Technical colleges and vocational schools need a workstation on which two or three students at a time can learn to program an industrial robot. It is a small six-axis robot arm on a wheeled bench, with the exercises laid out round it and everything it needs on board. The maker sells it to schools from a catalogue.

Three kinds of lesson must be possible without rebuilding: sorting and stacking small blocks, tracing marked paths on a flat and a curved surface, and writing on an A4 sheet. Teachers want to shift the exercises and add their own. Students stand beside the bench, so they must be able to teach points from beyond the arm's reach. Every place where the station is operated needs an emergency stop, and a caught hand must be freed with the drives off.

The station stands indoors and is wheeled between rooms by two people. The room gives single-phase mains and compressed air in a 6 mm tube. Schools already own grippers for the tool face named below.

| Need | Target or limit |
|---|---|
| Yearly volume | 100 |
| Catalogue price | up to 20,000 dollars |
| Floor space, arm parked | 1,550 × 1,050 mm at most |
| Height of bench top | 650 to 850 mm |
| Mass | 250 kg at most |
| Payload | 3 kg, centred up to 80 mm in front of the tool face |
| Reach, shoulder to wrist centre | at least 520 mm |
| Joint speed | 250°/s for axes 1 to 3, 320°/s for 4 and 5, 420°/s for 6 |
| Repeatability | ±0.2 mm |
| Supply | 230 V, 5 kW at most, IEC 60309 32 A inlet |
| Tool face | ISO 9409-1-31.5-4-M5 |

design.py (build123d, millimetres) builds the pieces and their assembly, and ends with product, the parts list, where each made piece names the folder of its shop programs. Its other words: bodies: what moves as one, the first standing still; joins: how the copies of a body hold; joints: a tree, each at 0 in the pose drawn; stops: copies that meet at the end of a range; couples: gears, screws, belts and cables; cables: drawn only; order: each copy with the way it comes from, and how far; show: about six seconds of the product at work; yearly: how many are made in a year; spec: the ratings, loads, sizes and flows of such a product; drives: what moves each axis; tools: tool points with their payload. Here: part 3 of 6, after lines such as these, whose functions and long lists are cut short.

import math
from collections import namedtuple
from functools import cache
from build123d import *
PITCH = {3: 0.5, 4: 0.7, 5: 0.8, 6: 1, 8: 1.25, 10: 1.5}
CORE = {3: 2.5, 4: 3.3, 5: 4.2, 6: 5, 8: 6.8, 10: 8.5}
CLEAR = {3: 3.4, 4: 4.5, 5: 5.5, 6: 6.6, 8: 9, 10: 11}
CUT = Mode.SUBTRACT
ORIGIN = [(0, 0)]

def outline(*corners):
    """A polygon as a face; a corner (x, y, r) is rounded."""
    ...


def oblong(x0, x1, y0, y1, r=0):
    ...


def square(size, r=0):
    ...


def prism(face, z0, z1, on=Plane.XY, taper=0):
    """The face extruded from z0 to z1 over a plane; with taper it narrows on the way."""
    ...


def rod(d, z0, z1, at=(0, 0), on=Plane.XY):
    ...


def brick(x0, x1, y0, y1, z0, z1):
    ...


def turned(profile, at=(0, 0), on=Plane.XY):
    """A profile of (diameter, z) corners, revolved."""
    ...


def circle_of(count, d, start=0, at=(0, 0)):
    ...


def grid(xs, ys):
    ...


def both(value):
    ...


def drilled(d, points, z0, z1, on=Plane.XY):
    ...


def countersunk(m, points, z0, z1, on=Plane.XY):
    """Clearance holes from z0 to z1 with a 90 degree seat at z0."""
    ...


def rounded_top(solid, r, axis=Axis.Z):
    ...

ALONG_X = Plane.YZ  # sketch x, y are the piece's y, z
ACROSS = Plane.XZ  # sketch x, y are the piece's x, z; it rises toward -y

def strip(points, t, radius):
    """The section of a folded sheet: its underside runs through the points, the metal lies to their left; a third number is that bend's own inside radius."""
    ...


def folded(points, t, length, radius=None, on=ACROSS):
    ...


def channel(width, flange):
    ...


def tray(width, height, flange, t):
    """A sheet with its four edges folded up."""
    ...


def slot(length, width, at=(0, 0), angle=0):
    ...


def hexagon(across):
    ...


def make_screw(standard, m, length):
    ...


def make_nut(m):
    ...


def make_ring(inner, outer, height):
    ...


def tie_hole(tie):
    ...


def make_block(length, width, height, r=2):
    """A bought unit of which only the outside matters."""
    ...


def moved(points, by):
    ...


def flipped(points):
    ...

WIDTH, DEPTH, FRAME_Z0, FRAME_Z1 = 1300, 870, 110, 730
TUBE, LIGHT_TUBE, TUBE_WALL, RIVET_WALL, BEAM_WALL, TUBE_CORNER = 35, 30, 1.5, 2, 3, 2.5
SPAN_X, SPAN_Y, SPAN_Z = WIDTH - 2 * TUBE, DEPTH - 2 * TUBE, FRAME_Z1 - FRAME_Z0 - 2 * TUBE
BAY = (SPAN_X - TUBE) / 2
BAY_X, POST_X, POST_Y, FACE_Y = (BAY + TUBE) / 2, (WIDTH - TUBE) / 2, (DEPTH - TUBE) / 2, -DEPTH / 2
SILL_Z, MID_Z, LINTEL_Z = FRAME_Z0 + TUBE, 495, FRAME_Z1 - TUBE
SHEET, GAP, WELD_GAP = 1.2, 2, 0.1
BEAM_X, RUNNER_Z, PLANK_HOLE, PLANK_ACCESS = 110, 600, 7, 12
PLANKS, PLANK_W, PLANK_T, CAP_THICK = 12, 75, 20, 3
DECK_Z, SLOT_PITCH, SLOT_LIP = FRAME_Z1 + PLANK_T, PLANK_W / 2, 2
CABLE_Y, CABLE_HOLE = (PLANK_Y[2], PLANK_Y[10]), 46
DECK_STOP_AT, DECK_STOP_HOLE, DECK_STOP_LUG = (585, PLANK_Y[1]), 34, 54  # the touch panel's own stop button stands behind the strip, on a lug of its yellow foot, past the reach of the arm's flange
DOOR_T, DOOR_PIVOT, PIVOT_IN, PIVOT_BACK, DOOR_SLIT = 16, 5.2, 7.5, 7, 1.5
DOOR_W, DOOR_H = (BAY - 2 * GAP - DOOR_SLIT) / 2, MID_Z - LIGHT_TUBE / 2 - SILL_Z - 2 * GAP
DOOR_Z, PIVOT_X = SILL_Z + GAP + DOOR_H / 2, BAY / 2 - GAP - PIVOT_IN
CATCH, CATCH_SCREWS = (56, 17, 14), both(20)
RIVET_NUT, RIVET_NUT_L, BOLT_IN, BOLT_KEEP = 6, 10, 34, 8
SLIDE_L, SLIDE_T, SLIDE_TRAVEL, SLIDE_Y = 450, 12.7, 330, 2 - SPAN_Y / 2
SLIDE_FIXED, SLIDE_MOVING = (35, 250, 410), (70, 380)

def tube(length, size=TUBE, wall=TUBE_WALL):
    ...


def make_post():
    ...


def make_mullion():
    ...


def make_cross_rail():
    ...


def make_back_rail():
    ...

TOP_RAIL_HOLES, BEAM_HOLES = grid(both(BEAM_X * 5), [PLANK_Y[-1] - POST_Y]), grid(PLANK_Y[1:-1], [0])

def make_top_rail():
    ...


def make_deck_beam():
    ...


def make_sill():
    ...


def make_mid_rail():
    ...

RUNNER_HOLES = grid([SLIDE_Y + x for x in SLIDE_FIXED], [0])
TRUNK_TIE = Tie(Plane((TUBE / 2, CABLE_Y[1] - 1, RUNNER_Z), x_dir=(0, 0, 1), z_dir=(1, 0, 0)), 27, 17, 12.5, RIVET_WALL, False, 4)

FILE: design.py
def make_centre_runner():
    with BuildPart() as p:
        add(tube(SPAN_Y, wall=RIVET_WALL))
        drilled(RIVET_NUT, RUNNER_HOLES, -TUBE, TUBE)
        drilled(RIVET_NUT, [(TRUNK_TIE.plane.origin.Y - y, 0) for _, y in tie_hole(TRUNK_TIE)], 0, TUBE)
    return p.part


def make_side_runner():
    """The plank screws and their driver pass through it from below."""
    with BuildPart() as p:
        add(tube(SPAN_Y, LIGHT_TUBE, RIVET_WALL))
        drilled(RIVET_NUT, RUNNER_HOLES, 0, TUBE)
        drilled(PLANK_ACCESS, [(y, (LIGHT_TUBE - TUBE) / 2) for y, _ in BEAM_HOLES], -TUBE, TUBE, ACROSS)
    return p.part


def make_rivet_nut():
    """Set flush in the tube's wall; its bulge behind the wall is left out"""
    with BuildPart() as p:
        add(turned([(4.3, 0), (RIVET_NUT, 0), (RIVET_NUT, -RIVET_NUT_L), (4, -RIVET_NUT_L), (4, -3), (4.3, -3)]))
    return p.part


# ---- panels: the outer face lies on z = 0, two edges fold inward
PANEL_FLANGE, PANEL_SUNK = 10, 1
OPENING, OPENING_Y, OPENING_Z = (95, 50), 308, 208
DIVIDER_H = RUNNER_Z - TUBE / 2 - SILL_Z
CONTROLLER, CONTROLLER_Y, CONTROLLER_FOOT_X, ELECTRIC_Y = (450, 440, 310), -135, 180, -185
CONTROLLER_FEET = grid(both(CONTROLLER_FOOT_X), [CONTROLLER_Y + y for y in both(CONTROLLER[1] / 2 + 13)])
ELECTRIC_FEET, FRAME_EARTH, FLOOR_PASS = grid((-180, 0, 180), [ELECTRIC_Y - 16]), (250, -290), 9
STAY_X, STAY_Z = (PANEL_SUNK + SHEET - WIDTH / 2, PANEL_FLANGE / 2 - SHEET), 432
REAR_GAP, TAB, TAB_HOLE, TAB_RISE = 1.5, (20, 40, 4), 12, 200  # the rear panels come off for the controller's plugs
# The left panel, out of the arm's reach, carries the mains inlet, the main switch, stop and reset, and far from the last two the brake release, each at (y, z)
MAINS_AT, BUTTONS_AT = {"Mains inlet": (225, 430), "Main switch": (225, 655)}, {"Bench stop button": (-300, 655), "Reset button": (-225, 655), "Brake release button": (300, 655), "Brake key switch": (300, 540)}
MAINS_FLANGE, MAINS_FLANGE_T, MAINS_BODY, MAINS_DEPTH, MAINS_HOLES = 75, 5, 52, 34, grid(both(30), both(30))
BUTTON_D, BUTTON_DEPTH = 22, 24


def on_side(y, z):
    """A place on a side panel, in the panel's own coordinates."""
    return z - SILL_Z - SPAN_Z / 2, -y


def panel(across, along, opening=False, holes=()):
    with BuildPart() as p:
        add(folded(channel(across - WELD_GAP, PANEL_FLANGE), SHEET, along - 2 * WELD_GAP))
        if opening:
            add(prism(slot(*OPENING, (OPENING_Z - SILL_Z - across / 2, OPENING_Y), 90), 0, SHEET), mode=CUT)
        for d, points in holes:
            drilled(d, points, 0, SHEET)
    return p.part


def make_right_panel():
    return panel(SPAN_Z, SPAN_Y, True)


def make_left_panel():
    mains, buttons = ([on_side(*where) for where in units.values()] for units in (MAINS_AT, BUTTONS_AT))
    return panel(SPAN_Z, SPAN_Y, holes=[(MAINS_BODY + 2, mains), (CLEAR[4], [hole for where in mains for hole in moved(MAINS_HOLES, where)]), (BUTTON_D + 0.3, buttons)])


def make_rear_panel():
    return panel(SPAN_Z - 2 * REAR_GAP, BAY - 2 * REAR_GAP, holes=[(CLEAR[6], grid(both(TAB_RISE), both(BAY / 2 - TAB_HOLE)))])


def make_panel_tab():
    with BuildPart() as p:
        add(brick(0, TAB[0], -TAB[1] / 2, TAB[1] / 2, 0, TAB[2]))
        drilled(5, [(TAB_HOLE, 0)], 0, TAB[2])
    return p.part


def make_divider():
    return panel(DIVIDER_H, SPAN_Y, True)


def make_floor_panel():
    return panel(BAY, SPAN_Y, holes=[(FLOOR_PASS, flipped(CONTROLLER_FEET)), (RIVET_NUT, flipped(ELECTRIC_FEET)), (CLEAR[5], flipped([FRAME_EARTH]))])


def riveted_tube(length, xs):
    with BuildPart() as p:
        add(tube(length, LIGHT_TUBE))
        drilled(RIVET_NUT, grid(xs, [0]), 0, TUBE)
    return p.part


def make_floor_bearer():
    """It lies under the floor, below two feet of the controller"""
    return riveted_tube(SPAN_Y, [y for _, y in CONTROLLER_FEET[:2]])


def make_plate_stay():
    """It holds the top edge of the electric plate"""
    return riveted_tube(STAY_X[1] - STAY_X[0], [x - BAY_X - sum(STAY_X) / 2 for x, _ in ELECTRIC_FEET])


def make_edge_guard():
    ring = lambda grow: slot(OPENING[0] + grow, OPENING[1] + grow, angle=90)
    with BuildPart() as p:
        add([prism(ring(2), -PANEL_SUNK, 0), prism(ring(0), 0, SHEET), prism(ring(2), SHEET, SHEET + 1)])
        add(prism(ring(-3), -2, 3), mode=CUT)
    return p.part


# ---- castors
PAD, PAD_T, CASTOR_X, CASTOR_Y, CASTOR_HOLES = 90, 8, WIDTH / 2 - 45, DEPTH / 2 - 45, grid(both(27), both(27))
WHEEL_D, WHEEL_W, TRAIL, SWIVEL, CASTOR_PLATE = 75, 30, 32, 30, 4
CASTOR_TOP = FRAME_Z0 - PAD_T
RACE_Z = CASTOR_TOP - CASTOR_PLATE - 9


def make_castor_pad():
    with BuildPart() as p:
        add(prism(square(PAD, 3), 0, PAD_T))
        drilled(6, CASTOR_HOLES, 0, PAD_T)
    return p.part


def make_castor_plate():
    with BuildPart() as p:
        add([prism(square(72, 6), CASTOR_TOP - CASTOR_PLATE, CASTOR_TOP), rod(58, RACE_Z + 0.1, CASTOR_TOP), rod(12, RACE_Z - 5, RACE_Z + 1), rod(30, RACE_Z - 6, RACE_Z - 3.1)])
        drilled(CLEAR[6], CASTOR_HOLES, RACE_Z, CASTOR_TOP)
    return p.part


def make_castor_fork():
    """The wheel trails toward -y; with the axle and the brake pedal."""
    inner, axle = WHEEL_W / 2 + 2.5, (-TRAIL, WHEEL_D / 2)
    side = outline((-28, RACE_Z), (-28, RACE_Z - 10), (-TRAIL - 12, axle[1] + 6, 11), (-TRAIL - 12, axle[1] - 12, 11), (-TRAIL + 9, axle[1] - 12, 11), (29, RACE_Z - 18, 10), (29, RACE_Z))
    with BuildPart() as p:
        add(prism(side, -inner - CASTOR_PLATE, inner + CASTOR_PLATE, ALONG_X))
        add(brick(-inner, inner, -60, 60, 0, RACE_Z - 3), mode=CUT)
        add([rod(56, RACE_Z - 3, RACE_Z), rod(10, -inner, inner, axle, ALONG_X)])
        add([prism(hexagon(13).moved(Pos(*axle)), side * (inner + CASTOR_PLATE), side * (inner + 10), ALONG_X) for side in both(1)])
        add(prism(strip([(22, RACE_Z - 2), (36, RACE_Z - 30), (58, RACE_Z - 34)], 2, 4), -14, 14, ALONG_X))
        drilled(12.2, ORIGIN, RACE_Z - 4, RACE_Z)
    return p.part


def make_castor_wheel():
    half = WHEEL_W / 2
    with BuildPart() as p:
        add(turned([(50, -half), (WHEEL_D, -half, 11), (WHEEL_D, half, 11), (50, half)]))
    return p.part


def make_castor_hub():
    half = WHEEL_W / 2
    with BuildPart() as p:
        add(turned([(10.1, -half - 2.3), (20, -half - 2.3), (50, -half), (50, half), (20, half + 2.3), (10.1, half + 2.3)]))
    return p.part


# ---- drawers and doors: the face lies on z = 0, y is up
FRONT_W, FRONT_H = BAY - 2 * GAP, LINTEL_Z - MID_Z - LIGHT_TUBE / 2 - 2 * GAP
FRONT_Z = LINTEL_Z - GAP - FRONT_H / 2
DRAWER_W, DRAWER_L, DRAWER_H, DRAWER_Z = BAY - 2 * SLIDE_T, 500, 140, 528
DRAWER_Y = FACE_Y + SHEET + DRAWER_L / 2
DRAWER_HOLES = [(SLIDE_Y + x - DRAWER_Y, RUNNER_Z - DRAWER_Z) for x in SLIDE_MOVING]
PULL, PULL_CUT = (102, 38), (92, 30)
LOUVRE, LOUVRES = (26, 9, 3.5), grid((-85, 0, 85), [193 + 15 * k - DOOR_Z for k in range(4)])
LOCK, LOCK_CUT, LOCK_X, CAM_Y, CAM_Z = (29, 86), (23, 74), DOOR_W / 2 - 45, 22, 18
BOLT_AT, BOLT_THROW, BOLT_STUDS, DOOR_EARTH, STUD_L = (BOLT_IN - DOOR_W / 2, -DOOR_H / 2), 12, grid(both(8), [38]), (120, -130), 8
STRIKE = (20, 14)  # the plate that the magnetic catch holds


def make_drawer_front():
    with BuildPart() as p:
        add(tray(FRONT_W, FRONT_H, DOOR_T, SHEET))
        add(prism(oblong(-PULL_CUT[0] / 2, PULL_CUT[0] / 2, -PULL_CUT[1] / 2, PULL_CUT[1] / 2), 0, SHEET), mode=CUT)
    return p.part


def make_drawer_box():
    with BuildPart() as p:
        add(prism(strip(channel(DRAWER_W, DRAWER_H), SHEET, SHEET), 2 * SHEET - DRAWER_L / 2, DRAWER_L / 2, ACROSS))
        add(folded([(-DRAWER_L / 2, 0), (DRAWER_L / 2, 0), (DRAWER_L / 2, DRAWER_H)], SHEET, DRAWER_W - 4 * SHEET, on=ALONG_X))
        drilled(5, DRAWER_HOLES, -DRAWER_W, DRAWER_W, ALONG_X)
    return p.part


def make_drawer_pull():
    (w, h), (cw, ch) = PULL, PULL_CUT
    with BuildPart() as p:
        add([brick(-w / 2, w / 2, -h / 2, h / 2, -1.5, 0), brick(-cw / 2, cw / 2, -ch / 2, ch / 2, 0, 13)])
        add([prism(outline((-h / 2, -1), (-h / 2 + 5, -4, 8), (h / 2 - 5, -4, 8), (h / 2, -1)), side * w / 2, side * (w / 2 - 6), ALONG_X) for side in both(1)])
        add(prism(outline((2 - ch / 2, -2), (6, -2), (6, 1), (ch / 2 - 1.5, 1), (ch / 2 - 1.5, 11.5, 3), (2 - ch / 2, 11.5, 9)), 2 - cw / 2, cw / 2 - 2, ALONG_X), mode=CUT)
        add([prism(outline((side * cw / 2, SHEET), (side * (cw / 2 + 0.5), SHEET), (side * cw / 2, 6)), -6, 6, ACROSS) for side in both(1)])
    return p.part


def louvre(at, z):
    """A hood that opens downward and falls to the other three sides."""
    (length, w, h), (x, y) = LOUVRE, at
    base = [(x - length / 2, y - w / 2, z), (x + length / 2, y - w / 2, z), (x + length / 2, y + w / 2, z), (x - length / 2, y + w / 2, z)]
    a, b = (x - length / 2 + h, y - w / 2, z - h), (x + length / 2 - h, y - w / 2, z - h)
    sides = (base, (base[0], base[1], b, a), (base[1], base[2], b), (base[2], base[3], a, b), (base[3], base[0], a))
    return Solid(Shell([Face(Wire.make_polygon(side)) for side in sides])).fix()

def door(side):
    """side is where the hinge lies."""
    with BuildPart() as p:
        add(tray(DOOR_W, DOOR_H, DOOR_T, SHEET))
        add([louvre(at, 0) for at in LOUVRES])
        add([louvre(at, SHEET) for at in LOUVRES], mode=CUT)
        drilled(DOOR_PIVOT, [(side * (DOOR_W / 2 - PIVOT_IN), PIVOT_BACK)], -DOOR_H, DOOR_H, ACROSS)
        if side < 0:
            add(brick(LOCK_X - LOCK_CUT[0] / 2, LOCK_X + LOCK_CUT[0] / 2, -LOCK_CUT[1] / 2, LOCK_CUT[1] / 2, 0, SHEET), mode=CUT)
        else:
            drilled(CLEAR[6], [(BOLT_AT[0], PIVOT_BACK)], 0, DOOR_H, ACROSS)
    return p.part


def make_left_door():
    return door(1)


def make_right_door():
    return door(-1)


def make_door_strike():
    return make_block(*STRIKE, SHEET, 0)


def make_lock_body():
    (w, h), (cw, ch) = LOCK, LOCK_CUT
    with BuildPart() as p:
        add(rounded_top(prism(outline((-w / 2, -h / 2, 13), (w / 2, -h / 2, 13), (w / 2, h / 2, 6), (-w / 2, h / 2, 6)), -5, 0), 1.5, -Axis.Z))
        add(brick(-cw / 2, cw / 2, -ch / 2, ch / 2, 0, CAM_Z - 0.1))
        add([prism(outline((side * cw / 2, SHEET), (side * (cw / 2 + 0.5), SHEET), (side * cw / 2, 6)), -8, 8, ACROSS) for side in both(1)])
        add(prism(oblong(-10, 10, -8, 38, 4) - oblong(-9.2, 9.2, -7.2, 37.2, 3.2), -5, -3), mode=CUT)
        drilled(16, [(0, -22)], -5, -3)
        drilled(8.1, [(0, CAM_Y)], 4, CAM_Z)
    return p.part


def make_lock_button():
    with BuildPart() as p:
        add(rounded_top(rod(16, -5.5, -3, (0, -22)), 1, -Axis.Z))
    return p.part


def make_lock_cam():
    with BuildPart() as p:
        add([rod(8, 4.1, CAM_Z + 2, (0, CAM_Y)), prism(slot(70, 16, (27, CAM_Y)), CAM_Z, CAM_Z + 2.5)])
    return p.part


def make_bolt_guide():
    """y is up from the door's lower edge."""
    with BuildPart() as p:
        add([brick(-12, 12, 8, 58, SHEET, SHEET + 1.5), brick(-3.8, 3.8, 8, 58, SHEET, PIVOT_BACK + 4)])
        drilled(5.2, [(0, PIVOT_BACK)], 0, -60, ACROSS)
        add([brick(-2.1, 2.1, 28, 32 + BOLT_THROW, PIVOT_BACK, DOOR_T), *[prism(slot(18, CLEAR[4], (x, y - 6.5), 90), 0, DOOR_T) for x, y in BOLT_STUDS]], mode=CUT)
    return p.part


def make_door_bolt():
    """It holds the left door to the sill, so that the lock's cam behind that door shuts both."""
    with BuildPart() as p:
        add([rod(5, GAP + 8, -46, (0, PIVOT_BACK), ACROSS), brick(-2, 2, 28, 32, PIVOT_BACK, DOOR_T + 4)])
    return p.part


def make_door_stud():
    with BuildPart() as p:
        add(rod(4, 0, STUD_L))
    return p.part


def make_hinge_pin():
    with BuildPart() as p:
        add(turned([(0, -9), (3.2, -9), (4, -8.5), (4, 0), (5, 0), (5, 4), (9, 4), (9, 8), (0, 8)]))
        add(prism(hexagon(2.5), 5.5, 8), mode=CUT)
    return p.part


def make_door_catch():
    with BuildPart() as p:
        add(make_block(*CATCH, 1))
        drilled(CLEAR[4], grid(CATCH_SCREWS, [0]), 0, CATCH[2])
    return p.part


def make_slide_rail():
    """x runs to the rear, z toward the drawer; the lugs end the travel."""
    stop = SLIDE_L - 12 - SLIDE_TRAVEL
    with BuildPart() as p:
        add(brick(0, SLIDE_L, -22.5, 22.5, 0, 10.5))
        add([brick(0, SLIDE_L - 2, -21, 21, 1.5, 9.3), brick(0, SLIDE_L - 2, -12.1, 12.1, 9, 11)], mode=CUT)
        add([brick(stop - 8, stop, side * 16.1, side * 21, 1.5, 9.3) for side in both(1)])
        drilled(CLEAR[4], grid(SLIDE_FIXED, [0]), 0, 2)
    return p.part


def make_slide_bar():
    with BuildPart() as p:
        add([brick(0, SLIDE_L - 2, -12, 12, 5, SLIDE_T), brick(0, SLIDE_L - 2, -16, 16, 5, 9.2), brick(SLIDE_L - 12, SLIDE_L - 2, -20.9, 20.9, 5, 9.2)])
        drilled(9, grid(SLIDE_FIXED, [0]), 0, SLIDE_T)
        drilled(4, grid(SLIDE_MOVING, [0]), 0, SLIDE_T)
    return p.part


# ---- deck
PLANK_VOID, PLANK_CORE, PLANK_WEB_CUTS = (8.8, 25.8, 1.8, 10.2), (10, 9.8, 18.2), (2.4, 3.5)  # the voids' corners are cut off for two slanting webs, 3 thick, from the bottom slot to the top slots


def side_void(side, grow=0):
    (y0, y1, z0, z1), cut = (edge + way * grow for edge, way in zip(PLANK_VOID, (-1, 1, -1, 1))), PLANK_WEB_CUTS[0]
    return outline(*[(side * y, z, 1) for y, z in ((y0, z0), (y1, z0), (y1, z1), (y0 + cut, z1), (y0, z1 - cut))])


def middle_void():
    (y, z0, z1), cut = PLANK_CORE, PLANK_WEB_CUTS[1]
    half = [(y - cut, z0, 1), (y, z0 + cut, 1), (y, z1, 1)]
    return outline(*half, *[(-y, z, r) for y, z, r in half[::-1]])


def t_slot(at, angle, mouth, cavity):
    """A slot that opens toward +y at the origin; the cavity is (half width, depth) corners."""
    half = [(mouth / 2, 1), (mouth / 2, -SLOT_LIP), *[(w, -d) for w, d in cavity]]
    return (Pos(*at) * Rot(0, 0, angle)) * outline(*half, *[(-x, y) for x, y in half[::-1]])


def plank_section():
    nut, side = ((7, SLOT_LIP), (7, 8)), ((8, SLOT_LIP), (8, 9.9))
    slots = [*[t_slot((y, PLANK_T), 0, 8, nut) for y in both(SLOT_PITCH / 2)], t_slot((0, 0), 180, 8, nut), *[t_slot((s * PLANK_W / 2, PLANK_T / 2), -90 * s, 7, side) for s in both(1)]]
    return oblong(-PLANK_W / 2, PLANK_W / 2, 0, PLANK_T).cut(*slots, middle_void(), *[side_void(side) for side in both(1)])


def plank(hole=0, x=0):
    with BuildPart() as p:
        add(prism(plank_section(), -WIDTH / 2, WIDTH / 2, ALONG_X))
        if hole:
            drilled(hole, [(x, 0)], 0, PLANK_T)
    return p.part


def make_deck_plank():
    return plank()


def make_cable_plank():
    return plank(CABLE_HOLE)


def make_button_plank():
    return plank(DECK_STOP_HOLE, DECK_STOP_AT[0])


def make_end_cap():
    with BuildPart() as p:
        add(prism(oblong(0.2 - PLANK_W / 2, PLANK_W / 2 - 0.2, 0, PLANK_T, 1), 0, CAP_THICK, ALONG_X))
        add([prism(side_void(side, 0.03), -8, 0, ALONG_X) for side in both(1)])
    return p.part


def make_grommet(d, wall):
    with BuildPart() as p:
        add(turned([(d - 5, -wall), (d + 0.2, -wall), (d + 0.2, 0), (d + 8, 0), (d + 8, 2), (d - 5, 2)]))
    return p.part


def make_t_nut():
    """It lies along x, under lips whose outer face is z = 0."""
    half = [(3.9, -0.5), (3.9, -SLOT_LIP), (6.8, -SLOT_LIP), (6.8, -4.5), (4.5, -7.3)]
    with BuildPart() as p:
        add(prism(outline(*half, *[(-y, z) for y, z in half[::-1]]), -8, 8, ALONG_X))
        drilled(6, ORIGIN, -8, 0)
    return p.part


STRIP_FRONT, STRIP_BACK, STRIP_H, STRIP_FOOT = -447, -388, 70, 44
STRIP_FOOT_END = DECK_STOP_AT[0] + DECK_STOP_LUG / 2
STRIP_SCREWS = grid((-600, -160, 200, 545), [-9.5 * SLOT_PITCH])
CLIP_AT, CLIP_T, CLIP_EYE = STRIP_SCREWS[1], 1.8, (-13.75, 5.8)


def make_cable_clip():
    with BuildPart() as p:
        add([brick(-6, 6, CLIP_EYE[0], 7, 0, CLIP_T), rod(9, -6, 6, CLIP_EYE, ALONG_X)])
        drilled(7, [CLIP_EYE], -6, 6, ALONG_X)
        drilled(CLEAR[6], ORIGIN, 0, CLIP_T)
    return p.part


def strip_section():
    """The strip's underside: foot, back wall and slope."""
    return [(STRIP_FRONT, 1), (STRIP_BACK - SHEET, STRIP_H - 3), (STRIP_BACK - SHEET, 0), (STRIP_BACK + STRIP_FOOT, 0)]


def make_front_strip():
    with BuildPart() as p:
        add(folded(strip_section(), SHEET, WIDTH, on=ALONG_X))
        add([brick(side * STRIP_FOOT_END, side * WIDTH, STRIP_BACK - 2 * SHEET, 0, 0, 2 * SHEET) for side in both(1)], mode=CUT)
        x, y = DECK_STOP_AT
        add([brick(x - DECK_STOP_LUG / 2, STRIP_FOOT_END, STRIP_BACK + STRIP_FOOT, y, 0, SHEET), rod(DECK_STOP_LUG, 0, SHEET, DECK_STOP_AT)])
        drilled(BUTTON_D + 0.3, [DECK_STOP_AT], 0, SHEET)
        drilled(7, STRIP_SCREWS, 0, SHEET)
    return p.part


def strip_end_outline():
    toe, apex, heel, _ = strip_section()
    return outline((toe[0] + 2, 1), (toe[0] + 2, toe[1] + 2 * (apex[1] - toe[1]) / (apex[0] - toe[0])), (*apex, SHEET), (heel[0], 1))


def make_strip_end():
    with BuildPart() as p:
        add(prism(strip_end_outline(), 0, SHEET))
    return p.part


# ---- stands: a gate is two legs and two rails; x along the rails, y toward the stand's middle
PROFILE, LEG_L, RAIL_L, TOP_T = 30, 140, 170, 10
LEG_X, RAIL_Z = (RAIL_L + PROFILE) / 2, (PROFILE / 2, LEG_L - PROFILE / 2)
PROFILE_CORE, LEG_ACCESS, LEG_THREAD = 12, 11, 22
ANGLE, ANGLE_T, ANGLE_L = (20, 30), 3, 150
ANGLE_FEET, ANGLE_EARS = grid(both(1.5 * SLOT_PITCH), [PROFILE / 2 + 10]), grid(both(32), [RAIL_Z[0]])
TABLE_L, PALLET_L = 305, 435
WRITING_AT, TRACK_AT, PALLET_AT = (436, 2.5 * SLOT_PITCH), (-418, 2.5 * SLOT_PITCH), (0, -6 * SLOT_PITCH)
TABLE_SCREWS, PALLET_TOP_SCREWS = grid(both(LEG_X), both((TABLE_L - PROFILE) / 2)), grid(both((PALLET_L - PROFILE) / 2), both(LEG_X))


def profile_section():
    cavity = ((8, SLOT_LIP), (8, 5), (4, (PROFILE - PROFILE_CORE) / 2))
    slots = [t_slot(at, 90 * k - 90, 8, cavity) for k, at in enumerate(circle_of(4, PROFILE))]
    return square(PROFILE, 2).cut(*slots, *[Pos(*at) * square(3.4) for at in grid(both(11.5), both(11.5))], Face(Wire.make_circle(CORE[6] / 2)))


def make_stand_leg():
    holes = grid([0], RAIL_Z)
    with BuildPart() as p:
        add(prism(profile_section(), 0, LEG_L))
        drilled(CLEAR[6], holes, -PROFILE_CORE / 2, PROFILE, ALONG_X)
        drilled(LEG_ACCESS, holes, PROFILE_CORE / 2, PROFILE, ALONG_X)
        drilled(6, ORIGIN, LEG_L, LEG_L - LEG_THREAD)
    return p.part


def make_stand_rail():
    with BuildPart() as p:
        add(prism(profile_section(), -RAIL_L / 2, RAIL_L / 2, ALONG_X))
        for side in both(1):
            drilled(6, ORIGIN, side * RAIL_L / 2, side * (RAIL_L / 2 - 16), ALONG_X)
    return p.part


def make_stand_angle():
    y = PROFILE / 2
    with BuildPart() as p:
        add(prism(outline((y, 0), (y + ANGLE[0], 0), (y + ANGLE[0], ANGLE_T), (y + ANGLE_T, ANGLE_T), (y + ANGLE_T, ANGLE[1]), (y, ANGLE[1])), -ANGLE_L / 2, ANGLE_L / 2, ALONG_X))
        drilled(CLEAR[6], ANGLE_FEET, 0, ANGLE_T)
        drilled(CLEAR[6], ANGLE_EARS, -y, -y - ANGLE_T, ACROSS)
    return p.part


def top_outline(length, width):
    return oblong(-length / 2, length / 2, -width / 2, width / 2, 2)


def stand_top(length, width, screws, threads=()):
    with BuildPart() as p:
        add(prism(top_outline(length, width), 0, TOP_T))
        countersunk(6, screws, TOP_T, 0)
        if threads:
            drilled(4, threads, 0, TOP_T)
    return p.part


STAND_W = RAIL_L + 2 * PROFILE
CHEEK_T, CHEEK_H, CHEEK_X, CHEEK_L = 10, 25, 107, 300
TRACK_W, TRACK_T, TRACK_SCREWS = 236, 3, grid(both(CHEEK_X), (-118, 15))
WAVE_START, WAVE_RISE, WAVE_FALL, WAVE_DIP_R, WAVE_R, WAVE_SLOPE_L = 46, 35, 22, 30, 100, 73
TRACK_LINE, TRACK_DEPTH = 0.4, 0.3
TRACK_CIRCLES = [((-55, -105), 60), ((50, -25), 44)]
TRACK_POLYGONS = [[(15, -140), (90, -140), (52, -75)], [(-90, -50), (-30, -50), (-30, 10), (-90, 10)], [(0, -60), (22, -25), (0, 10), (-22, -25)]]
TRACK_LANES = [(-85, -35), (-5, 25), (55, 90)]
LANE_ENDS = (60, 145)
STORE, STORE_X, PALLET, PALLET_X = (140, 195, 10), -133, (260, 195, 8), 82
POCKET_DEPTH, POCKET_LEAD, BLOCK, BLOCK_CORNER, BLOCK_GAP, BLOCKS_AT = 2, 0.8, (26, 54, 14), 3, 0.6, (14, -17)
BLOCK_PLACES = [(BLOCKS_AT[0] + (BLOCK[0] + BLOCK_GAP) * (i - 3.5), BLOCKS_AT[1] + (BLOCK[1] + BLOCK_GAP) * (j - 0.5)) for i in range(8) for j in range(2)]
PALLET_POCKET = (8 * (BLOCK[0] + BLOCK_GAP) + BLOCK_GAP, 2 * (BLOCK[1] + BLOCK_GAP) + BLOCK_GAP)
STORE_POCKET = tuple(count * (BLOCK[1] + BLOCK_GAP) + BLOCK_GAP for count in (2, 3))  # it takes twelve blocks either way round
STORE_SCREWS, PALLET_SCREWS = grid(both(STORE[0] / 2 - 14), both(89)), grid(both(PALLET[0] / 2 - 14), both(87))
TRACK_TOP_THREADS, PALLET_TOP_THREADS = TRACK_SCREWS, moved(STORE_SCREWS, (STORE_X, 0)) + moved(PALLET_SCREWS, (PALLET_X, 0))
PAPER, PAPER_MAGNET, PAPER_MAGNETS = (210, 280, 0.1), (29, 12), grid(both(91), both(126))


def make_writing_top():
    return stand_top(STAND_W, TABLE_L, TABLE_SCREWS)


def make_track_top():
    return stand_top(STAND_W, TABLE_L, TABLE_SCREWS, TRACK_TOP_THREADS)


def make_pallet_top():
    return stand_top(PALLET_L, STAND_W, PALLET_TOP_SCREWS, PALLET_TOP_THREADS)


def wave():
    rise, fall = math.radians(WAVE_RISE), math.radians(WAVE_FALL)
    crest = (WAVE_START + WAVE_SLOPE_L * math.cos(rise), WAVE_SLOPE_L * math.sin(rise))
    tail = WAVE_R * math.tan((rise + fall) / 2) + 6
    return [(-160, 0), (WAVE_START, 0, WAVE_DIP_R), (*crest, WAVE_R), (crest[0] + tail * math.cos(fall), crest[1] - tail * math.sin(fall))]


def track_lines():
    """The paths that the student teaches."""
    return [Pos(*at) * Wire.make_circle(d / 2) for at, d in TRACK_CIRCLES] + [outline(*corners).outer_wire() for corners in TRACK_POLYGONS]


def track_lanes(start, end):
    """The paths over the wave."""
    return [oblong(*lane, start, end, 4).outer_wire() for lane in TRACK_LANES]


def make_track_sheet():
    band = lambda line: Face(line.offset_2d(TRACK_LINE / 2)) - Face(line.offset_2d(-TRACK_LINE / 2))
    sheet = folded(wave(), TRACK_T, TRACK_W, on=ALONG_X)
    with BuildPart() as p:
        add(sheet)
        add([prism(band(line), TRACK_T - TRACK_DEPTH, TRACK_T) for line in track_lines()], mode=CUT)
        add([prism(band(line), 0, 80).cut(sheet.moved(Pos(0, 0, -TRACK_DEPTH))).solids().sort_by(Axis.Z)[-1] for line in track_lanes(*LANE_ENDS)], mode=CUT)
        countersunk(4, TRACK_SCREWS, TRACK_T, 0)
    return p.part


def cheek_outline():
    start, dip, crest, end = wave()
    side = outline((start[0], -CHEEK_H), start, (*dip[:2], WAVE_DIP_R + TRACK_T), crest, end, (end[0], -CHEEK_H))
    return side.intersect(oblong(-CHEEK_L / 2 - 5, CHEEK_L / 2 - 3, -50, 80)).faces()[0]


def make_track_cheek():
    with BuildPart() as p:
        add(prism(cheek_outline(), 0, CHEEK_T))
        drilled(CLEAR[4], [(y, CHEEK_T / 2) for _, y in TRACK_SCREWS[:2]], 0, CHEEK_H, ACROSS)
    return p.part


def pocket_outline(size, at):
    return Pos(*at) * oblong(-size[0] / 2, size[0] / 2, -size[1] / 2, size[1] / 2, 3.2)


def pocket_plate(size, pocket, at, screws):
    with BuildPart() as p:
        add(prism(top_outline(*size[:2]), 0, size[2]))
        add(prism(pocket_outline(pocket, at), size[2] - POCKET_DEPTH, size[2]), mode=CUT)
        chamfer(p.faces().sort_by(Axis.Z)[-1].inner_wires()[0].edges(), POCKET_LEAD)
        countersunk(4, screws, size[2], 0)
    return p.part


def make_stacking_plate():
    return pocket_plate(STORE, STORE_POCKET, (0, 0), STORE_SCREWS)


def make_pallet_plate():
    return pocket_plate(PALLET, PALLET_POCKET, BLOCKS_AT, PALLET_SCREWS)


def make_pallet_block():
    return make_block(*BLOCK, BLOCK_CORNER)


def make_paper_magnet():
    with BuildPart() as p:
        add(rounded_top(rod(PAPER_MAGNET[0], 0, PAPER_MAGNET[1]), 2))
    return p.part


# ---- touch panel, pendant and air supply
CASE, CASE_TILT, PANEL_AT, PANEL_PIVOT_Z = (230, 188, 16), 33, (447, -7.5 * SLOT_PITCH), 160
BEZEL, PANEL_CUT, SCREEN = (197, 146, 6), (183, 132), (143, 81)
YOKE_T, YOKE_W, YOKE_POINT, YOKE_FEET = 3, 45, 22, grid(both(80), [0])
YOKE_SPAN, YOKE_H = CASE[0] + 2 * YOKE_T, PANEL_PIVOT_Z + 9
PENDANT, PENDANT_AT = (245, 145, 32), (-435, -266)


def make_panel_case():
    with BuildPart() as p:
        add(tray(*CASE, SHEET))
        add(brick(-PANEL_CUT[0] / 2, PANEL_CUT[0] / 2, -PANEL_CUT[1] / 2, PANEL_CUT[1] / 2, 0, SHEET), mode=CUT)
        drilled(CLEAR[5], [(0, CASE[2] / 2)], -CASE[0], CASE[0], ALONG_X)
    return p.part


def make_panel_yoke():
    half = YOKE_W / 2
    with BuildPart() as p:
        add(folded(channel(YOKE_SPAN, YOKE_H), YOKE_T, YOKE_W))
        add([prism(outline((side * half, YOKE_H - YOKE_POINT), (side * half, YOKE_H), (side * 5, YOKE_H)), -YOKE_SPAN, YOKE_SPAN, ALONG_X) for side in both(1)], mode=CUT)
        drilled(CLEAR[5], [(0, PANEL_PIVOT_Z)], -YOKE_SPAN, YOKE_SPAN, ALONG_X)
        drilled(CLEAR[6], YOKE_FEET, 0, YOKE_T)
    return p.part


def panel_foil():
    return oblong(-BEZEL[0] / 2 + 16, BEZEL[0] / 2 - 12, -BEZEL[1] / 2 + 22, BEZEL[1] / 2 - 2)


def panel_screen():
    return Pos(0, 4) * oblong(-SCREEN[0] / 2, SCREEN[0] / 2, -SCREEN[1] / 2, SCREEN[1] / 2)


def make_touch_panel():
    (w, h, t), (cw, ch) = BEZEL, PANEL_CUT
    with BuildPart() as p:
        add([prism(oblong(-w / 2, w / 2, -h / 2, h / 2, 2), -t, 0), brick(-cw / 2, cw / 2, -ch / 2, ch / 2, 0, 32)])
        add([prism(outline((side * cw / 2, SHEET), (side * (cw / 2 + 0.5), SHEET), (side * cw / 2, 6)), -20, 20, ACROSS) for side in both(1)])
        add(prism(panel_foil(), -t, 1 - t), mode=CUT)
    return p.part


def make_touch_panel_front():
    with BuildPart() as p:
        add(prism(panel_foil() - panel_screen(), -BEZEL[2], 1 - BEZEL[2]))
    return p.part


def make_touch_panel_screen():
    with BuildPart() as p:
        add(prism(panel_screen(), -BEZEL[2], 1 - BEZEL[2]))
    return p.part


def pendant_screen(room=0):
    x, y = PENDANT[0] / 2 + room, PENDANT[1] / 2 + room
    return oblong(22 - x, x - 14, 14 - y, y - 16, 3 + room)


def make_pendant():
    w, d, h = PENDANT
    with BuildPart() as p:
        add(rounded_top(prism(oblong(-w / 2, w / 2, -d / 2, d / 2, 14), 0, h), 5))
        add(rounded_top(prism(slot(52, 34, (24 - w / 2, d / 2 + 4)), 0, h + 4), 6))
        add(prism(pendant_screen(1), h - 1, h + 5), mode=CUT)
    return p.part


def make_pendant_screen():
    with BuildPart() as p:
        add(prism(pendant_screen(), PENDANT[2] - 1, PENDANT[2]))
    return p.part


def make_stop_button():
    x = PENDANT[0] / 2
    with BuildPart() as p:
        add(turned([(0, x), (20, x), (20, x + 26), (34, x + 28), (34, x + 42, 4), (0, x + 42)], (45, 18), ALONG_X))
    return p.part


AIR_X, AIR_T, AIR_HALF, AIR_TOP, AIR_SHELF, AIR_LEG = -422, 3, 38, 61, 56, (2, -105, -22)
AIR_SECTION = [(AIR_LEG[1], 0), (AIR_TOP, 0), (AIR_TOP, AIR_SHELF)]
AIR_SCREWS, REGULATOR_AT, VALVE_AT, VALVE_SCREWS = grid(both(24), [0]), (12, 32), (-18, -62), grid([0], both(22))
PORT_D, PORT_PITCH, PORT_DEPTH, PORT_X, PORT_Z, FITTING_L = 9.728, 0.907, 8, 20, -18, 13  # G1/8, ISO 228


def make_air_bracket():
    with BuildPart() as p:
        add(folded(AIR_SECTION, AIR_T, 2 * AIR_HALF, on=ALONG_X))
        add(brick(AIR_LEG[0], AIR_HALF, AIR_LEG[1], AIR_LEG[2], 0, AIR_T), mode=CUT)
        drilled(CLEAR[6], AIR_SCREWS, 0, AIR_T)
        drilled(3, moved(VALVE_SCREWS, VALVE_AT), 0, AIR_T)
        drilled(30.5, [REGULATOR_AT], -AIR_TOP, AIR_T - AIR_TOP, ACROSS)
    return p.part


def make_regulator():
    """It hangs under z = 0 by its threaded neck."""
    with BuildPart() as p:
        add([prism(square(2 * PORT_X, 5), -36, 0), rod(30, 0, 10), rounded_top(rod(27, 10, 41), 3), rounded_top(rod(28, -72, -36), 10, -Axis.Z)])
        for side in both(1):
            drilled(PORT_D, [(0, PORT_Z)], side * PORT_X, side * (PORT_X - PORT_DEPTH), ALONG_X)
    return p.part


def make_hose_fitting():
    with BuildPart() as p:
        add([rod(PORT_D, -6, 0), prism(hexagon(13), 0, 5), rod(12, 5, FITTING_L)])
        drilled(4, ORIGIN, -6, FITTING_L)
    return p.part


def make_regulator_nut():
    with BuildPart() as p:
        add(prism(hexagon(35), 0, 5))
        drilled(30, ORIGIN, 0, 5)
    return p.part


def make_vacuum_valve():
    with BuildPart() as p:
        add(make_block(34, 64, 22))
        drilled(CLEAR[3], VALVE_SCREWS, 0, 22)
    return p.part


# ---- inside the cabinet
ELECTRIC, ELECTRIC_T, ELECTRIC_FOOT, DIN_Y, DIN_L = (520, 300), 1.5, 28, 30, 480
ELECTRIC_SECTION = [(-ELECTRIC[1] / 2, ELECTRIC_FOOT), (-ELECTRIC[1] / 2, 0), (ELECTRIC[1] / 2, 0)]
DIN_SCREWS, MESH = grid((-230, 0, 230), [DIN_Y]), grid(range(-220, 221, 40), (-100, -70, -40, 100, 125))
PLATE_EARTH, STAY_HOLES = (243, -55), [(x, STAY_Z - SILL_Z - ELECTRIC[1] / 2) for x, _ in ELECTRIC_FEET]
DIN_UNITS = {"Mains terminals": (50, 56, 45), "Leakage breaker": (36, 82, 72), "Contactor": (45, 78, 80), "Power supply": (40, 125, 113), "Safety relay": (23, 99, 110), "PLC": (110, 100, 81), "Safety sockets": (72, 82, 60)}
DIN_X = {"Mains terminals": [200], "Leakage breaker": [152], "Contactor": [107, 58], "Power supply": [10], "Safety relay": [-27], "PLC": [-99], "Safety sockets": [-195]}


def make_electric_plate():
    with BuildPart() as p:
        add(folded(ELECTRIC_SECTION, ELECTRIC_T, ELECTRIC[0], on=ALONG_X))
        add([prism(slot(24, 6, at), 0, ELECTRIC_T) for at in MESH], mode=CUT)
        drilled(3.2, DIN_SCREWS, 0, ELECTRIC_T)
        drilled(6, STAY_HOLES, 0, ELECTRIC_T)
        drilled(CLEAR[5], [PLATE_EARTH], 0, ELECTRIC_T)
        drilled(5, [(x, ELECTRIC_Y - y) for x, y in ELECTRIC_FEET], ELECTRIC[1] / 2 - ELECTRIC_T, ELECTRIC[1] / 2, ACROSS)
    return p.part


def make_din_rail():  # EN 60715, 35 x 7.5
    half = [(13.5, 0), (13.5, 6.5), (17.5, 6.5), (17.5, 7.5), (12.5, 7.5), (12.5, 1)]
    with BuildPart() as p:
        add(prism(outline(*half, *[(-y, z) for y, z in half[::-1]]), -DIN_L / 2, DIN_L / 2, ALONG_X))
        drilled(5, [(x, 0) for x, _ in DIN_SCREWS], 0, 1)
    return p.part


def make_din_unit(name):
    w, h, d = DIN_UNITS[name]
    with BuildPart() as p:
        add([brick(-w / 2, w / 2, -h / 2, h / 2, 5, 0.7 * d), brick(-w / 2, w / 2, -22.5, 22.5, 0.7 * d, d)])
        add([brick(-w, w, -17.5, 17.5, 6.5, 7.5), brick(-w, w, -16.9, 16.9, 5, 7.5)], mode=CUT)
    return p.part


def make_controller():
    w, d, h = CONTROLLER
    with BuildPart() as p:
        add([make_block(w, d, h, 4), brick(-200, 200, -d / 2 - 25, d / 2 + 25, 0, 3)])
        add([brick(-190, -20, -d / 2, 2 - d / 2, z, z + 6) for z in range(60, 260, 20)], mode=CUT)
        drilled(5, moved(CONTROLLER_FEET, (0, -CONTROLLER_Y)), 0, 3)
    return p.part


def mains_flange():
    """The flange lies on the panel's face, z = 0; the terminals stand behind it."""
    add([prism(square(MAINS_FLANGE, 6), -MAINS_FLANGE_T, 0), rod(MAINS_BODY, 0, MAINS_DEPTH)])
    drilled(CLEAR[4], MAINS_HOLES, -MAINS_FLANGE_T, 0)


def make_mains_inlet():  # IEC 60309, 32 A, 2P+E
    mouth = -MAINS_FLANGE_T - 46
    with BuildPart() as p:
        mains_flange()
        add(turned([(57.3, mouth), (63, mouth), (63, -MAINS_FLANGE_T), (57.3, -MAINS_FLANGE_T)]))
        add([rod(d, mouth + 1, 0, at) for d, at in zip((8, 6, 6), circle_of(3, 25, 180))])
    return p.part


def make_main_switch():
    with BuildPart() as p:
        mains_flange()
        add([rod(54, -MAINS_FLANGE_T - 10, 0), prism(slot(50, 12), -MAINS_FLANGE_T - 28, 0)])
    return p.part


def make_panel_button(head, height):  # IEC 60947-5-1, for a hole of 22.3
    with BuildPart() as p:
        add([rod(BUTTON_D, -height + 2, BUTTON_DEPTH), rod(29, -6, 0), rounded_top(rod(head, -height, 10 - height), 3, -Axis.Z)])
    return p.part


def make_key_switch(head, height):
    with BuildPart() as p:
        add(make_panel_button(head, height))
        add(brick(-4, 4, -1, 1, -height, 0), mode=CUT)
    return p.part


FLAP_T, FLAP_HALF, FLAP_H, FLAP_PIVOT, FLAP_PIN, FLAP_SWING = 1.5, 17, 18, (22, -5.5), 3, 100


def make_button_cover_base():
    """It is clamped under the button's collar; x is up."""
    x, z = FLAP_PIVOT
    with BuildPart() as p:
        add(prism(oblong(-FLAP_HALF - 1, x + 3, -FLAP_HALF - 1, FLAP_HALF + 1, 1), -FLAP_T, 0))
        add([prism(oblong(x - 3, x + 3, z - 3, -0.5, 1), side * (FLAP_HALF - 3), side * FLAP_HALF, ACROSS) for side in both(1)])
        add(rod(FLAP_PIN, -FLAP_HALF, FLAP_HALF, FLAP_PIVOT, ACROSS))
        drilled(BUTTON_D + 0.3, ORIGIN, -FLAP_T, 0)
    return p.part


def make_button_cover_flap():
    (x, z), half = FLAP_PIVOT, FLAP_HALF - 3.2
    with BuildPart() as p:
        add(rounded_top(prism(square(2 * FLAP_HALF, 3), -FLAP_H, -FLAP_T), 2, -Axis.Z))
        add([rod(6, -half, half, FLAP_PIVOT, ACROSS), brick(FLAP_HALF - 1, x, -half, half, z - 3, z)])
        add(prism(square(2 * (FLAP_HALF - FLAP_T), 1.5), FLAP_T - FLAP_H, 0), mode=CUT)
        drilled(FLAP_PIN + 0.1, [FLAP_PIVOT], -half, half, ACROSS)
    return p.part


def make_button_nut():
    with BuildPart() as p:
        add(prism(hexagon(27), 0, 5))
        drilled(BUTTON_D, ORIGIN, 0, 5)
    return p.part


# ================================================================ where everything stands
PIECES, SHAPES, PLACES, BODIES = {}, {}, {}, {}
FLIP = Rot(180, 0, 0)


def register(name, facts, shape, places, body):
    places = places if isinstance(places, list) else [places]
    PIECES[name], SHAPES[name], PLACES[name] = facts, shape, places
    for copy, home in zip(names(name), body if isinstance(body, list) else [body] * len(places)):
        BODIES.setdefault(home, []).append(copy)


def made(name, shape, look, places, body="bench"):
    register(name, {"folder": name.lower().replace(" ", "_"), "material": look[0], "finish": look[1]}, shape, places, body)


def bought(name, sold_as, shape, places, body="bench", **facts):
    register(name, {"bought": sold_as, **facts}, shape, places, body)


def screws(name, standard, m, length, places, body="bench"):
    bought(name, f"{standard} {'M' * standard.startswith('ISO')}{m}x{length}", lambda: make_screw(standard, m, length), places, body)


def names(*pieces):
    """The copies of pieces; the name of a copy stands for itself."""
    return [copy for name in pieces for copy in ([f"{name}-{k + 1}" for k in range(len(PLACES[name]))] if name in PLACES else [name])]


def copies(name):
    shape = SHAPES[name]()
    return [place * shape for place in PLACES[name]]


def frame(origin, x, z):
    return Location(Plane(origin, x_dir=x, z_dir=z))


def at(frames, points=ORIGIN, z=0, flip=False):
    """Places at those points of each frame, facing along its z or against it."""
    return [f * Pos(*point, z) * (FLIP if flip else Location()) for f in (frames if isinstance(frames, list) else [frames]) for point in points]


def each(bodies, count):
    return [body for body in bodies for _ in range(count)]


def thread(d, points, z0, z1, male=False, pitch=None):
    return [{"male": male, "d": d, "pitch": pitch or PITCH[d], "from": [*p, z0], "to": [*p, z1]} for p in points]


X, Y, Z = Vector(1, 0, 0), Vector(0, 1, 0), Vector(0, 0, 1)
BLACK_TUBE, BLACK_SHEET = ("mild steel S235", "#161616 paint"), ("steel DC01", "#161616 paint")
PALE_SHEET, GREY_SHEET, YELLOW_SHEET = ("steel DC01", "#e6e6e3 paint"), ("steel DC01", "#c9cccd paint"), ("steel DC01", "#fbc73c paint")
EXTRUSION, ALUMINIUM, BLACK_ALUMINIUM = ("aluminium 6063-T6", "aluminium"), ("aluminium 6061-T6", "aluminium"), ("aluminium 6061-T6", "black anodised aluminium")
CASTING, COVER, STEEL, ZINC_STEEL = ("aluminium A356", "#f6f6f6 paint"), ("PA12", "#f6f6f6 paint"), ("steel C45", "blackened steel"), ("mild steel S235", "zinc steel")
BUFFER, BARE_PRINT = ("rubber NBR", "#6d6658 rubber"), ("PA12", "white plastic")

# ---- frame
MIDDLE_Z, LOW_Z, HIGH_Z, TURN = (FRAME_Z0 + FRAME_Z1) / 2, FRAME_Z0 + TUBE / 2, FRAME_Z1 - TUBE / 2, Rot(0, 0, 90)
UPRIGHT = Rot(0, 90, 0)
made("Post", make_post, BLACK_TUBE, [Pos(x, y, MIDDLE_Z) * UPRIGHT for x, y in grid(both(POST_X), both(POST_Y))])
made("Sill", make_sill, BLACK_TUBE, Pos(0, -POST_Y, LOW_Z))
made("Back rail", make_back_rail, BLACK_TUBE, Pos(0, POST_Y, LOW_Z))
TOP_RAILS = [Pos(0, -POST_Y, HIGH_Z) * Rot(0, 0, 180), Pos(0, POST_Y, HIGH_Z)]
made("Top rail", make_top_rail, BLACK_TUBE, TOP_RAILS)
made("Mullion", make_mullion, BLACK_TUBE, [Pos(0, y, MIDDLE_Z) * UPRIGHT for y in both(POST_Y)])
made("Mid rail", make_mid_rail, BLACK_TUBE, [Pos(x, FACE_Y + LIGHT_TUBE / 2, MID_Z) for x in both(BAY_X)])
made("Cross rail", make_cross_rail, BLACK_TUBE, [Pos(x, 0, LOW_Z) * TURN for x in (-POST_X, 0, POST_X)])
made("Deck beam", make_deck_beam, BLACK_TUBE, [Pos(x, 0, HIGH_Z) * TURN for x in (-POST_X, -BEAM_X, BEAM_X, POST_X)])
made("Centre runner", make_centre_runner, BLACK_TUBE, frame((0, 0, RUNNER_Z), Y, X))
made("Side runner", make_side_runner, BLACK_TUBE, [frame((side * (SPAN_X + LIGHT_TUBE) / 2, 0, RUNNER_Z), Y, X * -side) for side in both(1)])
made("Right panel", make_right_panel, BLACK_SHEET, frame((WIDTH / 2 - PANEL_SUNK, 0, MIDDLE_Z), Z, -X))
made("Left panel", make_left_panel, BLACK_SHEET, frame((PANEL_SUNK - WIDTH / 2, 0, MIDDLE_Z), Z, X))
REARS = [frame((x, DEPTH / 2 - PANEL_SUNK, MIDDLE_Z), Z, -Y) for x in both(BAY_X)]
TABS = [frame((x + side * BAY / 2, DEPTH / 2 - PANEL_SUNK - SHEET, MIDDLE_Z + z), X * -side, -Y) for x in both(BAY_X) for side in both(1) for z in both(TAB_RISE)]
made("Rear panel", make_rear_panel, BLACK_SHEET, REARS)
made("Panel tab", make_panel_tab, BLACK_TUBE, TABS)
screws("Rear panel screw", "ISO7380", 5, 10, at(TABS, [(TAB_HOLE, 0)], -SHEET, True))
made("Divider", make_divider, BLACK_SHEET, frame((PANEL_FLANGE / 2, 0, SILL_Z + DIVIDER_H / 2), Z, -X))
made("Floor panel", make_floor_panel, BLACK_SHEET, [Pos(x, 0, SILL_Z) * FLIP for x in both(BAY_X)])
made("Floor bearer", make_floor_bearer, BLACK_TUBE, [Pos(BAY_X + x, 0, SILL_Z - SHEET - LIGHT_TUBE / 2) * TURN for x in both(CONTROLLER_FOOT_X)])
made("Plate stay", make_plate_stay, BLACK_TUBE, frame((sum(STAY_X) / 2, ELECTRIC_Y + LIGHT_TUBE / 2, STAY_Z), X, -Y))
GUARDS = [place * Pos(OPENING_Z - place.position.Z, OPENING_Y, 0) for place in PLACES["Right panel"] + PLACES["Divider"]]
bought("Edge guard", "oblong rubber grommet 95 x 50 for sheet 1.2", make_edge_guard, GUARDS, finish="black rubber", material="rubber", grams=4)

# ---- castors
CASTORS = [Pos(x, y, 0) for x, y in grid(both(CASTOR_X), both(CASTOR_Y))]
FORKS = [c * Rot(0, 0, SWIVEL) for c in CASTORS]
WHEELS = [f * frame((0, -TRAIL, WHEEL_D / 2), Y, X) for f in FORKS]
CASTOR = "swivel castor 75 x 30 with brake, 125 kg"
made("Castor pad", make_castor_pad, BLACK_TUBE, at(CASTORS, z=CASTOR_TOP))
bought("Castor plate", CASTOR, make_castor_plate, CASTORS, finish="zinc steel", material="steel", grams=200)
bought("Castor fork", CASTOR, make_castor_fork, FORKS, [f"castor {k}" for k in range(1, 5)], finish="zinc steel", material="steel", grams=280)
bought("Castor hub", CASTOR, make_castor_hub, WHEELS, [f"wheel {k}" for k in range(1, 5)], finish="grey plastic", material="PP", grams=50)
bought("Castor tyre", CASTOR, make_castor_wheel, WHEELS, [f"wheel {k}" for k in range(1, 5)], finish="#9c2430 plastic", material="polyurethane", grams=80)
screws("Castor screw", "ISO4762", 6, 10, at(CASTORS, CASTOR_HOLES, CASTOR_TOP - CASTOR_PLATE, True))

# ---- drawers and doors
BAYS, DRAWERS = ("left", "right"), ["left drawer", "right drawer"]
FRONTS = [frame((x, FACE_Y, FRONT_Z), -X, Y) for x in both(BAY_X)]
SLIDES = [frame((x + side * BAY / 2, SLIDE_Y, RUNNER_Z), Y, X * -side) for x in both(BAY_X) for side in both(1)]
SLIDE = "ball-bearing drawer slide 45 x 12.7 x 450, 30 kg, with hold-in detent 20 N"
made("Drawer front", make_drawer_front, PALE_SHEET, FRONTS, DRAWERS)
made("Drawer box", make_drawer_box, PALE_SHEET, [Pos(x, DRAWER_Y, DRAWER_Z) for x in both(BAY_X)], DRAWERS)

bought("Drawer pull", "recessed clip-in drawer pull 102 x 38", make_drawer_pull, FRONTS, DRAWERS, finish="chrome", material="ABS", grams=25)
bought("Slide rail", SLIDE, make_slide_rail, SLIDES, finish="zinc steel", material="steel", grams=270)
bought("Slide bar", SLIDE, make_slide_bar, SLIDES, each(DRAWERS, 2), finish="zinc steel", material="steel", grams=170, threads=thread(4, grid(SLIDE_MOVING, [0]), 5, SLIDE_T))
screws("Slide screw", "ISO7380", 4, 10, at(SLIDES, grid(SLIDE_FIXED, [0]), 1.5))
screws("Drawer screw", "ISO7380", 4, 8, at(SLIDES, grid(SLIDE_MOVING, [0]), SLIDE_T + SHEET), each(DRAWERS, 4))

LEFT_DOORS, RIGHT_DOORS = ([frame((x + side * (DOOR_W + DOOR_SLIT) / 2, FACE_Y, DOOR_Z), -X, Y) for x in both(BAY_X)] for side in both(1))
LOCKS, PIVOTS = at(RIGHT_DOORS, [(LOCK_X, 0)]), [(x + side * PIVOT_X, FACE_Y + PIVOT_BACK) for x in both(BAY_X) for side in both(1)]
LEAVES, LOCK_UNIT = [f"door {k}" for k in range(1, 5)], "flush clip-in cabinet lock with push button and cam"
made("Left door", make_left_door, PALE_SHEET, LEFT_DOORS, LEAVES[::2])
made("Right door", make_right_door, PALE_SHEET, RIGHT_DOORS, LEAVES[1::2])
STRIKES = [door * Pos(side * (DOOR_W / 2 - SHEET - STRIKE[0] / 2), SHEET + (STRIKE[1] - DOOR_H) / 2, DOOR_T - SHEET) for pair in zip(LEFT_DOORS, RIGHT_DOORS) for door, side in zip(pair, both(1))]
made("Door strike", make_door_strike, PALE_SHEET, STRIKES, LEAVES)
bought("Lock body", LOCK_UNIT, make_lock_body, LOCKS, LEAVES[1::2], finish="chrome", material="zinc", grams=110)
bought("Lock button", LOCK_UNIT, make_lock_button, LOCKS, LEAVES[1::2], finish="#35566e plastic", material="ABS", grams=1)
bought("Lock cam", LOCK_UNIT, make_lock_cam, LOCKS, [f"{bay} cam" for bay in BAYS], finish="zinc steel", material="steel", grams=25)
bought("Hinge pin", "shoulder screw 5 x 4, M4", make_hinge_pin, at(Pos(0, 0, SILL_Z), PIVOTS) + at(Pos(0, 0, MID_Z - LIGHT_TUBE / 2), PIVOTS, flip=True), finish="zinc steel", material="steel", grams=3, threads=thread(4, ORIGIN, 0, -9, True))
bought("Hinge washer", "nylon washer 5.3 x 10 x 2", lambda: make_ring(5.3, 10, GAP), at(Pos(0, 0, SILL_Z), PIVOTS), finish="black plastic", material="PA6", grams=0.1)
CATCHES = at(Pos(0, FACE_Y + DOOR_T + CATCH[1] / 2, SILL_Z), grid(both(BAY_X), [0]))
bought("Door catch", "double magnetic door catch 40 N", make_door_catch, CATCHES, finish="black plastic", material="ABS", grams=25)
screws("Catch screw", "ISO7380", 4, 25, at(CATCHES, grid(CATCH_SCREWS, [0]), CATCH[2]))
BOLTS, BOLT_UNIT = at(LEFT_DOORS, [BOLT_AT]), "barrel bolt 5 x 50 with detent"
DOOR_EARTHS = [door * Pos(side * DOOR_EARTH[0], DOOR_EARTH[1], SHEET) for pair in zip(LEFT_DOORS, RIGHT_DOORS) for door, side in zip(pair, (1, -1))]
STUD_LEAVES = LEAVES + each(LEAVES[::2], 2)
bought("Bolt guide", BOLT_UNIT, make_bolt_guide, BOLTS, LEAVES[::2], finish="zinc steel", material="steel", grams=25)
bought("Door bolt", BOLT_UNIT, make_door_bolt, BOLTS, [f"{bay} bolt" for bay in BAYS], finish="zinc steel", material="steel", grams=10)
bought("Door stud", "weld stud M4 x 8", make_door_stud, DOOR_EARTHS + at(BOLTS, BOLT_STUDS, SHEET), STUD_LEAVES, finish="steel", material="steel", grams=1, threads=thread(4, ORIGIN, 0, STUD_L, True))
bought("Door nut", "ISO4032 M4", lambda: make_nut(4), DOOR_EARTHS + at(BOLTS, BOLT_STUDS, SHEET + 1.5), STUD_LEAVES)

# ---- electrics
LEFT_FLOOR, RIGHT_FLOOR = (Pos(x, 0, SILL_Z) for x in both(BAY_X))
ELECTRIC_AT = frame((-BAY_X, ELECTRIC_Y, SILL_Z + ELECTRIC[1] / 2), X, -Y)
DIN_AT = ELECTRIC_AT * Pos(0, DIN_Y, ELECTRIC_T)
DIN_FACTS = {"Mains terminals": ("DIN rail terminal strip 6 mm2 with earth terminals", 120), "Leakage breaker": ("RCBO 2-pole 230 V 25 A 30 mA with fuse function", 220), "Contactor": ("contactor 230 V 25 A, coil 24 V DC, with mirror contact", 380),
             "Power supply": ("DIN rail power supply 230 V to 24 V 5 A 120 W", 600), "Safety relay": ("two-channel safety relay 24 V with monitored reset", 200), "PLC": ("compact PLC 24 V with Ethernet, 18 inputs, 12 outputs", 440), "Safety sockets": ("DIN rail module of 4 mm safety sockets 24 V", 150)}
made("Electric plate", make_electric_plate, ("galvanised steel DX51D", "zinc steel"), ELECTRIC_AT)
bought("DIN rail", "mounting rail EN 60715 35 x 7.5 x 480", make_din_rail, DIN_AT, finish="zinc steel", material="steel", grams=160)
for unit, (sold_as, grams) in DIN_FACTS.items():
    bought(unit, sold_as, lambda unit=unit: make_din_unit(unit), at(DIN_AT, grid(DIN_X[unit], [0])), finish="light grey plastic", material="PC", grams=grams)
CONTROLLER_UNIT = "six-axis robot controller 230 V 2 kW with separate supplies for logic and drives, six servo drives, brake outputs with release input, safety board and fans"
bought("Robot controller", CONTROLLER_UNIT, make_controller, RIGHT_FLOOR * Pos(0, CONTROLLER_Y, 0), finish="dark grey paint", material="steel", grams=30000)
SIDE_UNITS = {unit: PLACES["Left panel"][0] * Pos(*on_side(*where), 0) for unit, where in {**MAINS_AT, **BUTTONS_AT}.items()}
bought("Mains inlet", "flange-mounted mains inlet IEC 60309 230 V 32 A with earth", make_mains_inlet, SIDE_UNITS["Mains inlet"], finish="#2a62b8 plastic", material="PA6", grams=170)
bought("Main switch", "flange-mounted lockable main switch 2-pole 230 V 32 A", make_main_switch, SIDE_UNITS["Main switch"], finish="#a31f28 plastic", material="PA6", grams=150)
screws("Mains flange screw", "ISO7380", 4, 12, at([SIDE_UNITS[unit] for unit in MAINS_AT], MAINS_HOLES, -MAINS_FLANGE_T, True))
bought("Mains flange nut", "ISO4032 M4", lambda: make_nut(4), at([SIDE_UNITS[unit] for unit in MAINS_AT], MAINS_HOLES, SHEET))
STOP_FACTS = ("latching emergency stop button 22 mm, 24 V, two opening contacts", make_panel_button, (40, 32), "#a31f28")
BUTTON_FACTS = {"Bench stop button": STOP_FACTS, "Deck stop button": STOP_FACTS, "Reset button": ("push button 22 mm, 24 V, one closing contact", make_panel_button, (24, 12), "#2a62b8"),
                "Brake release button": ("hold-to-run push button 22 mm, 24 V, two closing contacts", make_panel_button, (24, 12), "#202020"),
                "Brake key switch": ("key selector switch 22 mm, 24 V, off and six positions, key free only when off", make_key_switch, (24, 12), "#202020")}
BUTTON_COVER, COVER_UNIT = SIDE_UNITS["Brake release button"], "self-closing protective flap for 22 mm buttons"
BUTTONS = {**{unit: SIDE_UNITS[unit] for unit in BUTTONS_AT}, "Deck stop button": Pos(*DECK_STOP_AT, DECK_Z + SHEET) * FLIP}
BUTTON_SEATS = list(BUTTONS.values())
BUTTONS["Brake release button"] *= Pos(0, 0, -FLAP_T)
for unit, (sold_as, shape, head, colour) in BUTTON_FACTS.items():
    bought(unit, sold_as, lambda shape=shape, head=head: shape(*head), BUTTONS[unit], finish=f"{colour} plastic", material="PA6", grams=head[0], threads=thread(BUTTON_D, ORIGIN, 0, 12, True, 1))
bought("Button cover base", COVER_UNIT, make_button_cover_base, BUTTON_COVER, finish="#fbc73c plastic", material="PC", grams=3)
bought("Button cover flap", COVER_UNIT, make_button_cover_flap, BUTTON_COVER, "button flap", finish="clear", material="PC", grams=5)
bought("Button nut", "panel nut M22 x 1", make_button_nut, at(BUTTON_SEATS, z=SHEET), finish="black plastic", material="PA6", grams=2, threads=thread(BUTTON_D, ORIGIN, 0, 5, False, 1))
PLATE_FIXINGS, CONTROLLER_FIXINGS = at(LEFT_FLOOR, ELECTRIC_FEET) + at(ELECTRIC_AT, STAY_HOLES), at(RIGHT_FLOOR, CONTROLLER_FEET, -SHEET)
screws("Floor screw", "ISO7380", 4, 12, at(PLATE_FIXINGS[:3], z=ELECTRIC_T) + at(CONTROLLER_FIXINGS, z=SHEET + 3))
screws("Stay screw", "ISO7380", 4, 12, at(PLATE_FIXINGS[3:], z=ELECTRIC_T))
RIVET_NUTS = at(SLIDES, grid(SLIDE_FIXED, [0])) + PLACES["Hinge pin"] + at(CATCHES, grid(CATCH_SCREWS, [0])) + PLATE_FIXINGS + CONTROLLER_FIXINGS + at(Location(TRUNK_TIE.plane), tie_hole(TRUNK_TIE))
RIVETED = (each(["Side runner-1", "Centre runner-1", "Centre runner-1", "Side runner-2"], 3) + 4 * ["Sill-1"] + each(names("Mid rail"), 2) + 4 * ["Sill-1"]
           + each(["Floor panel-1", "Plate stay-1"], 3) + each(names("Floor bearer"), 2) + ["Centre runner-1"])
bought("Rivet nut", "flush rivet nut M4 x 10", make_rivet_nut, RIVET_NUTS, finish="zinc steel", material="steel", grams=1, threads=thread(4, ORIGIN, -3, -RIVET_NUT_L))
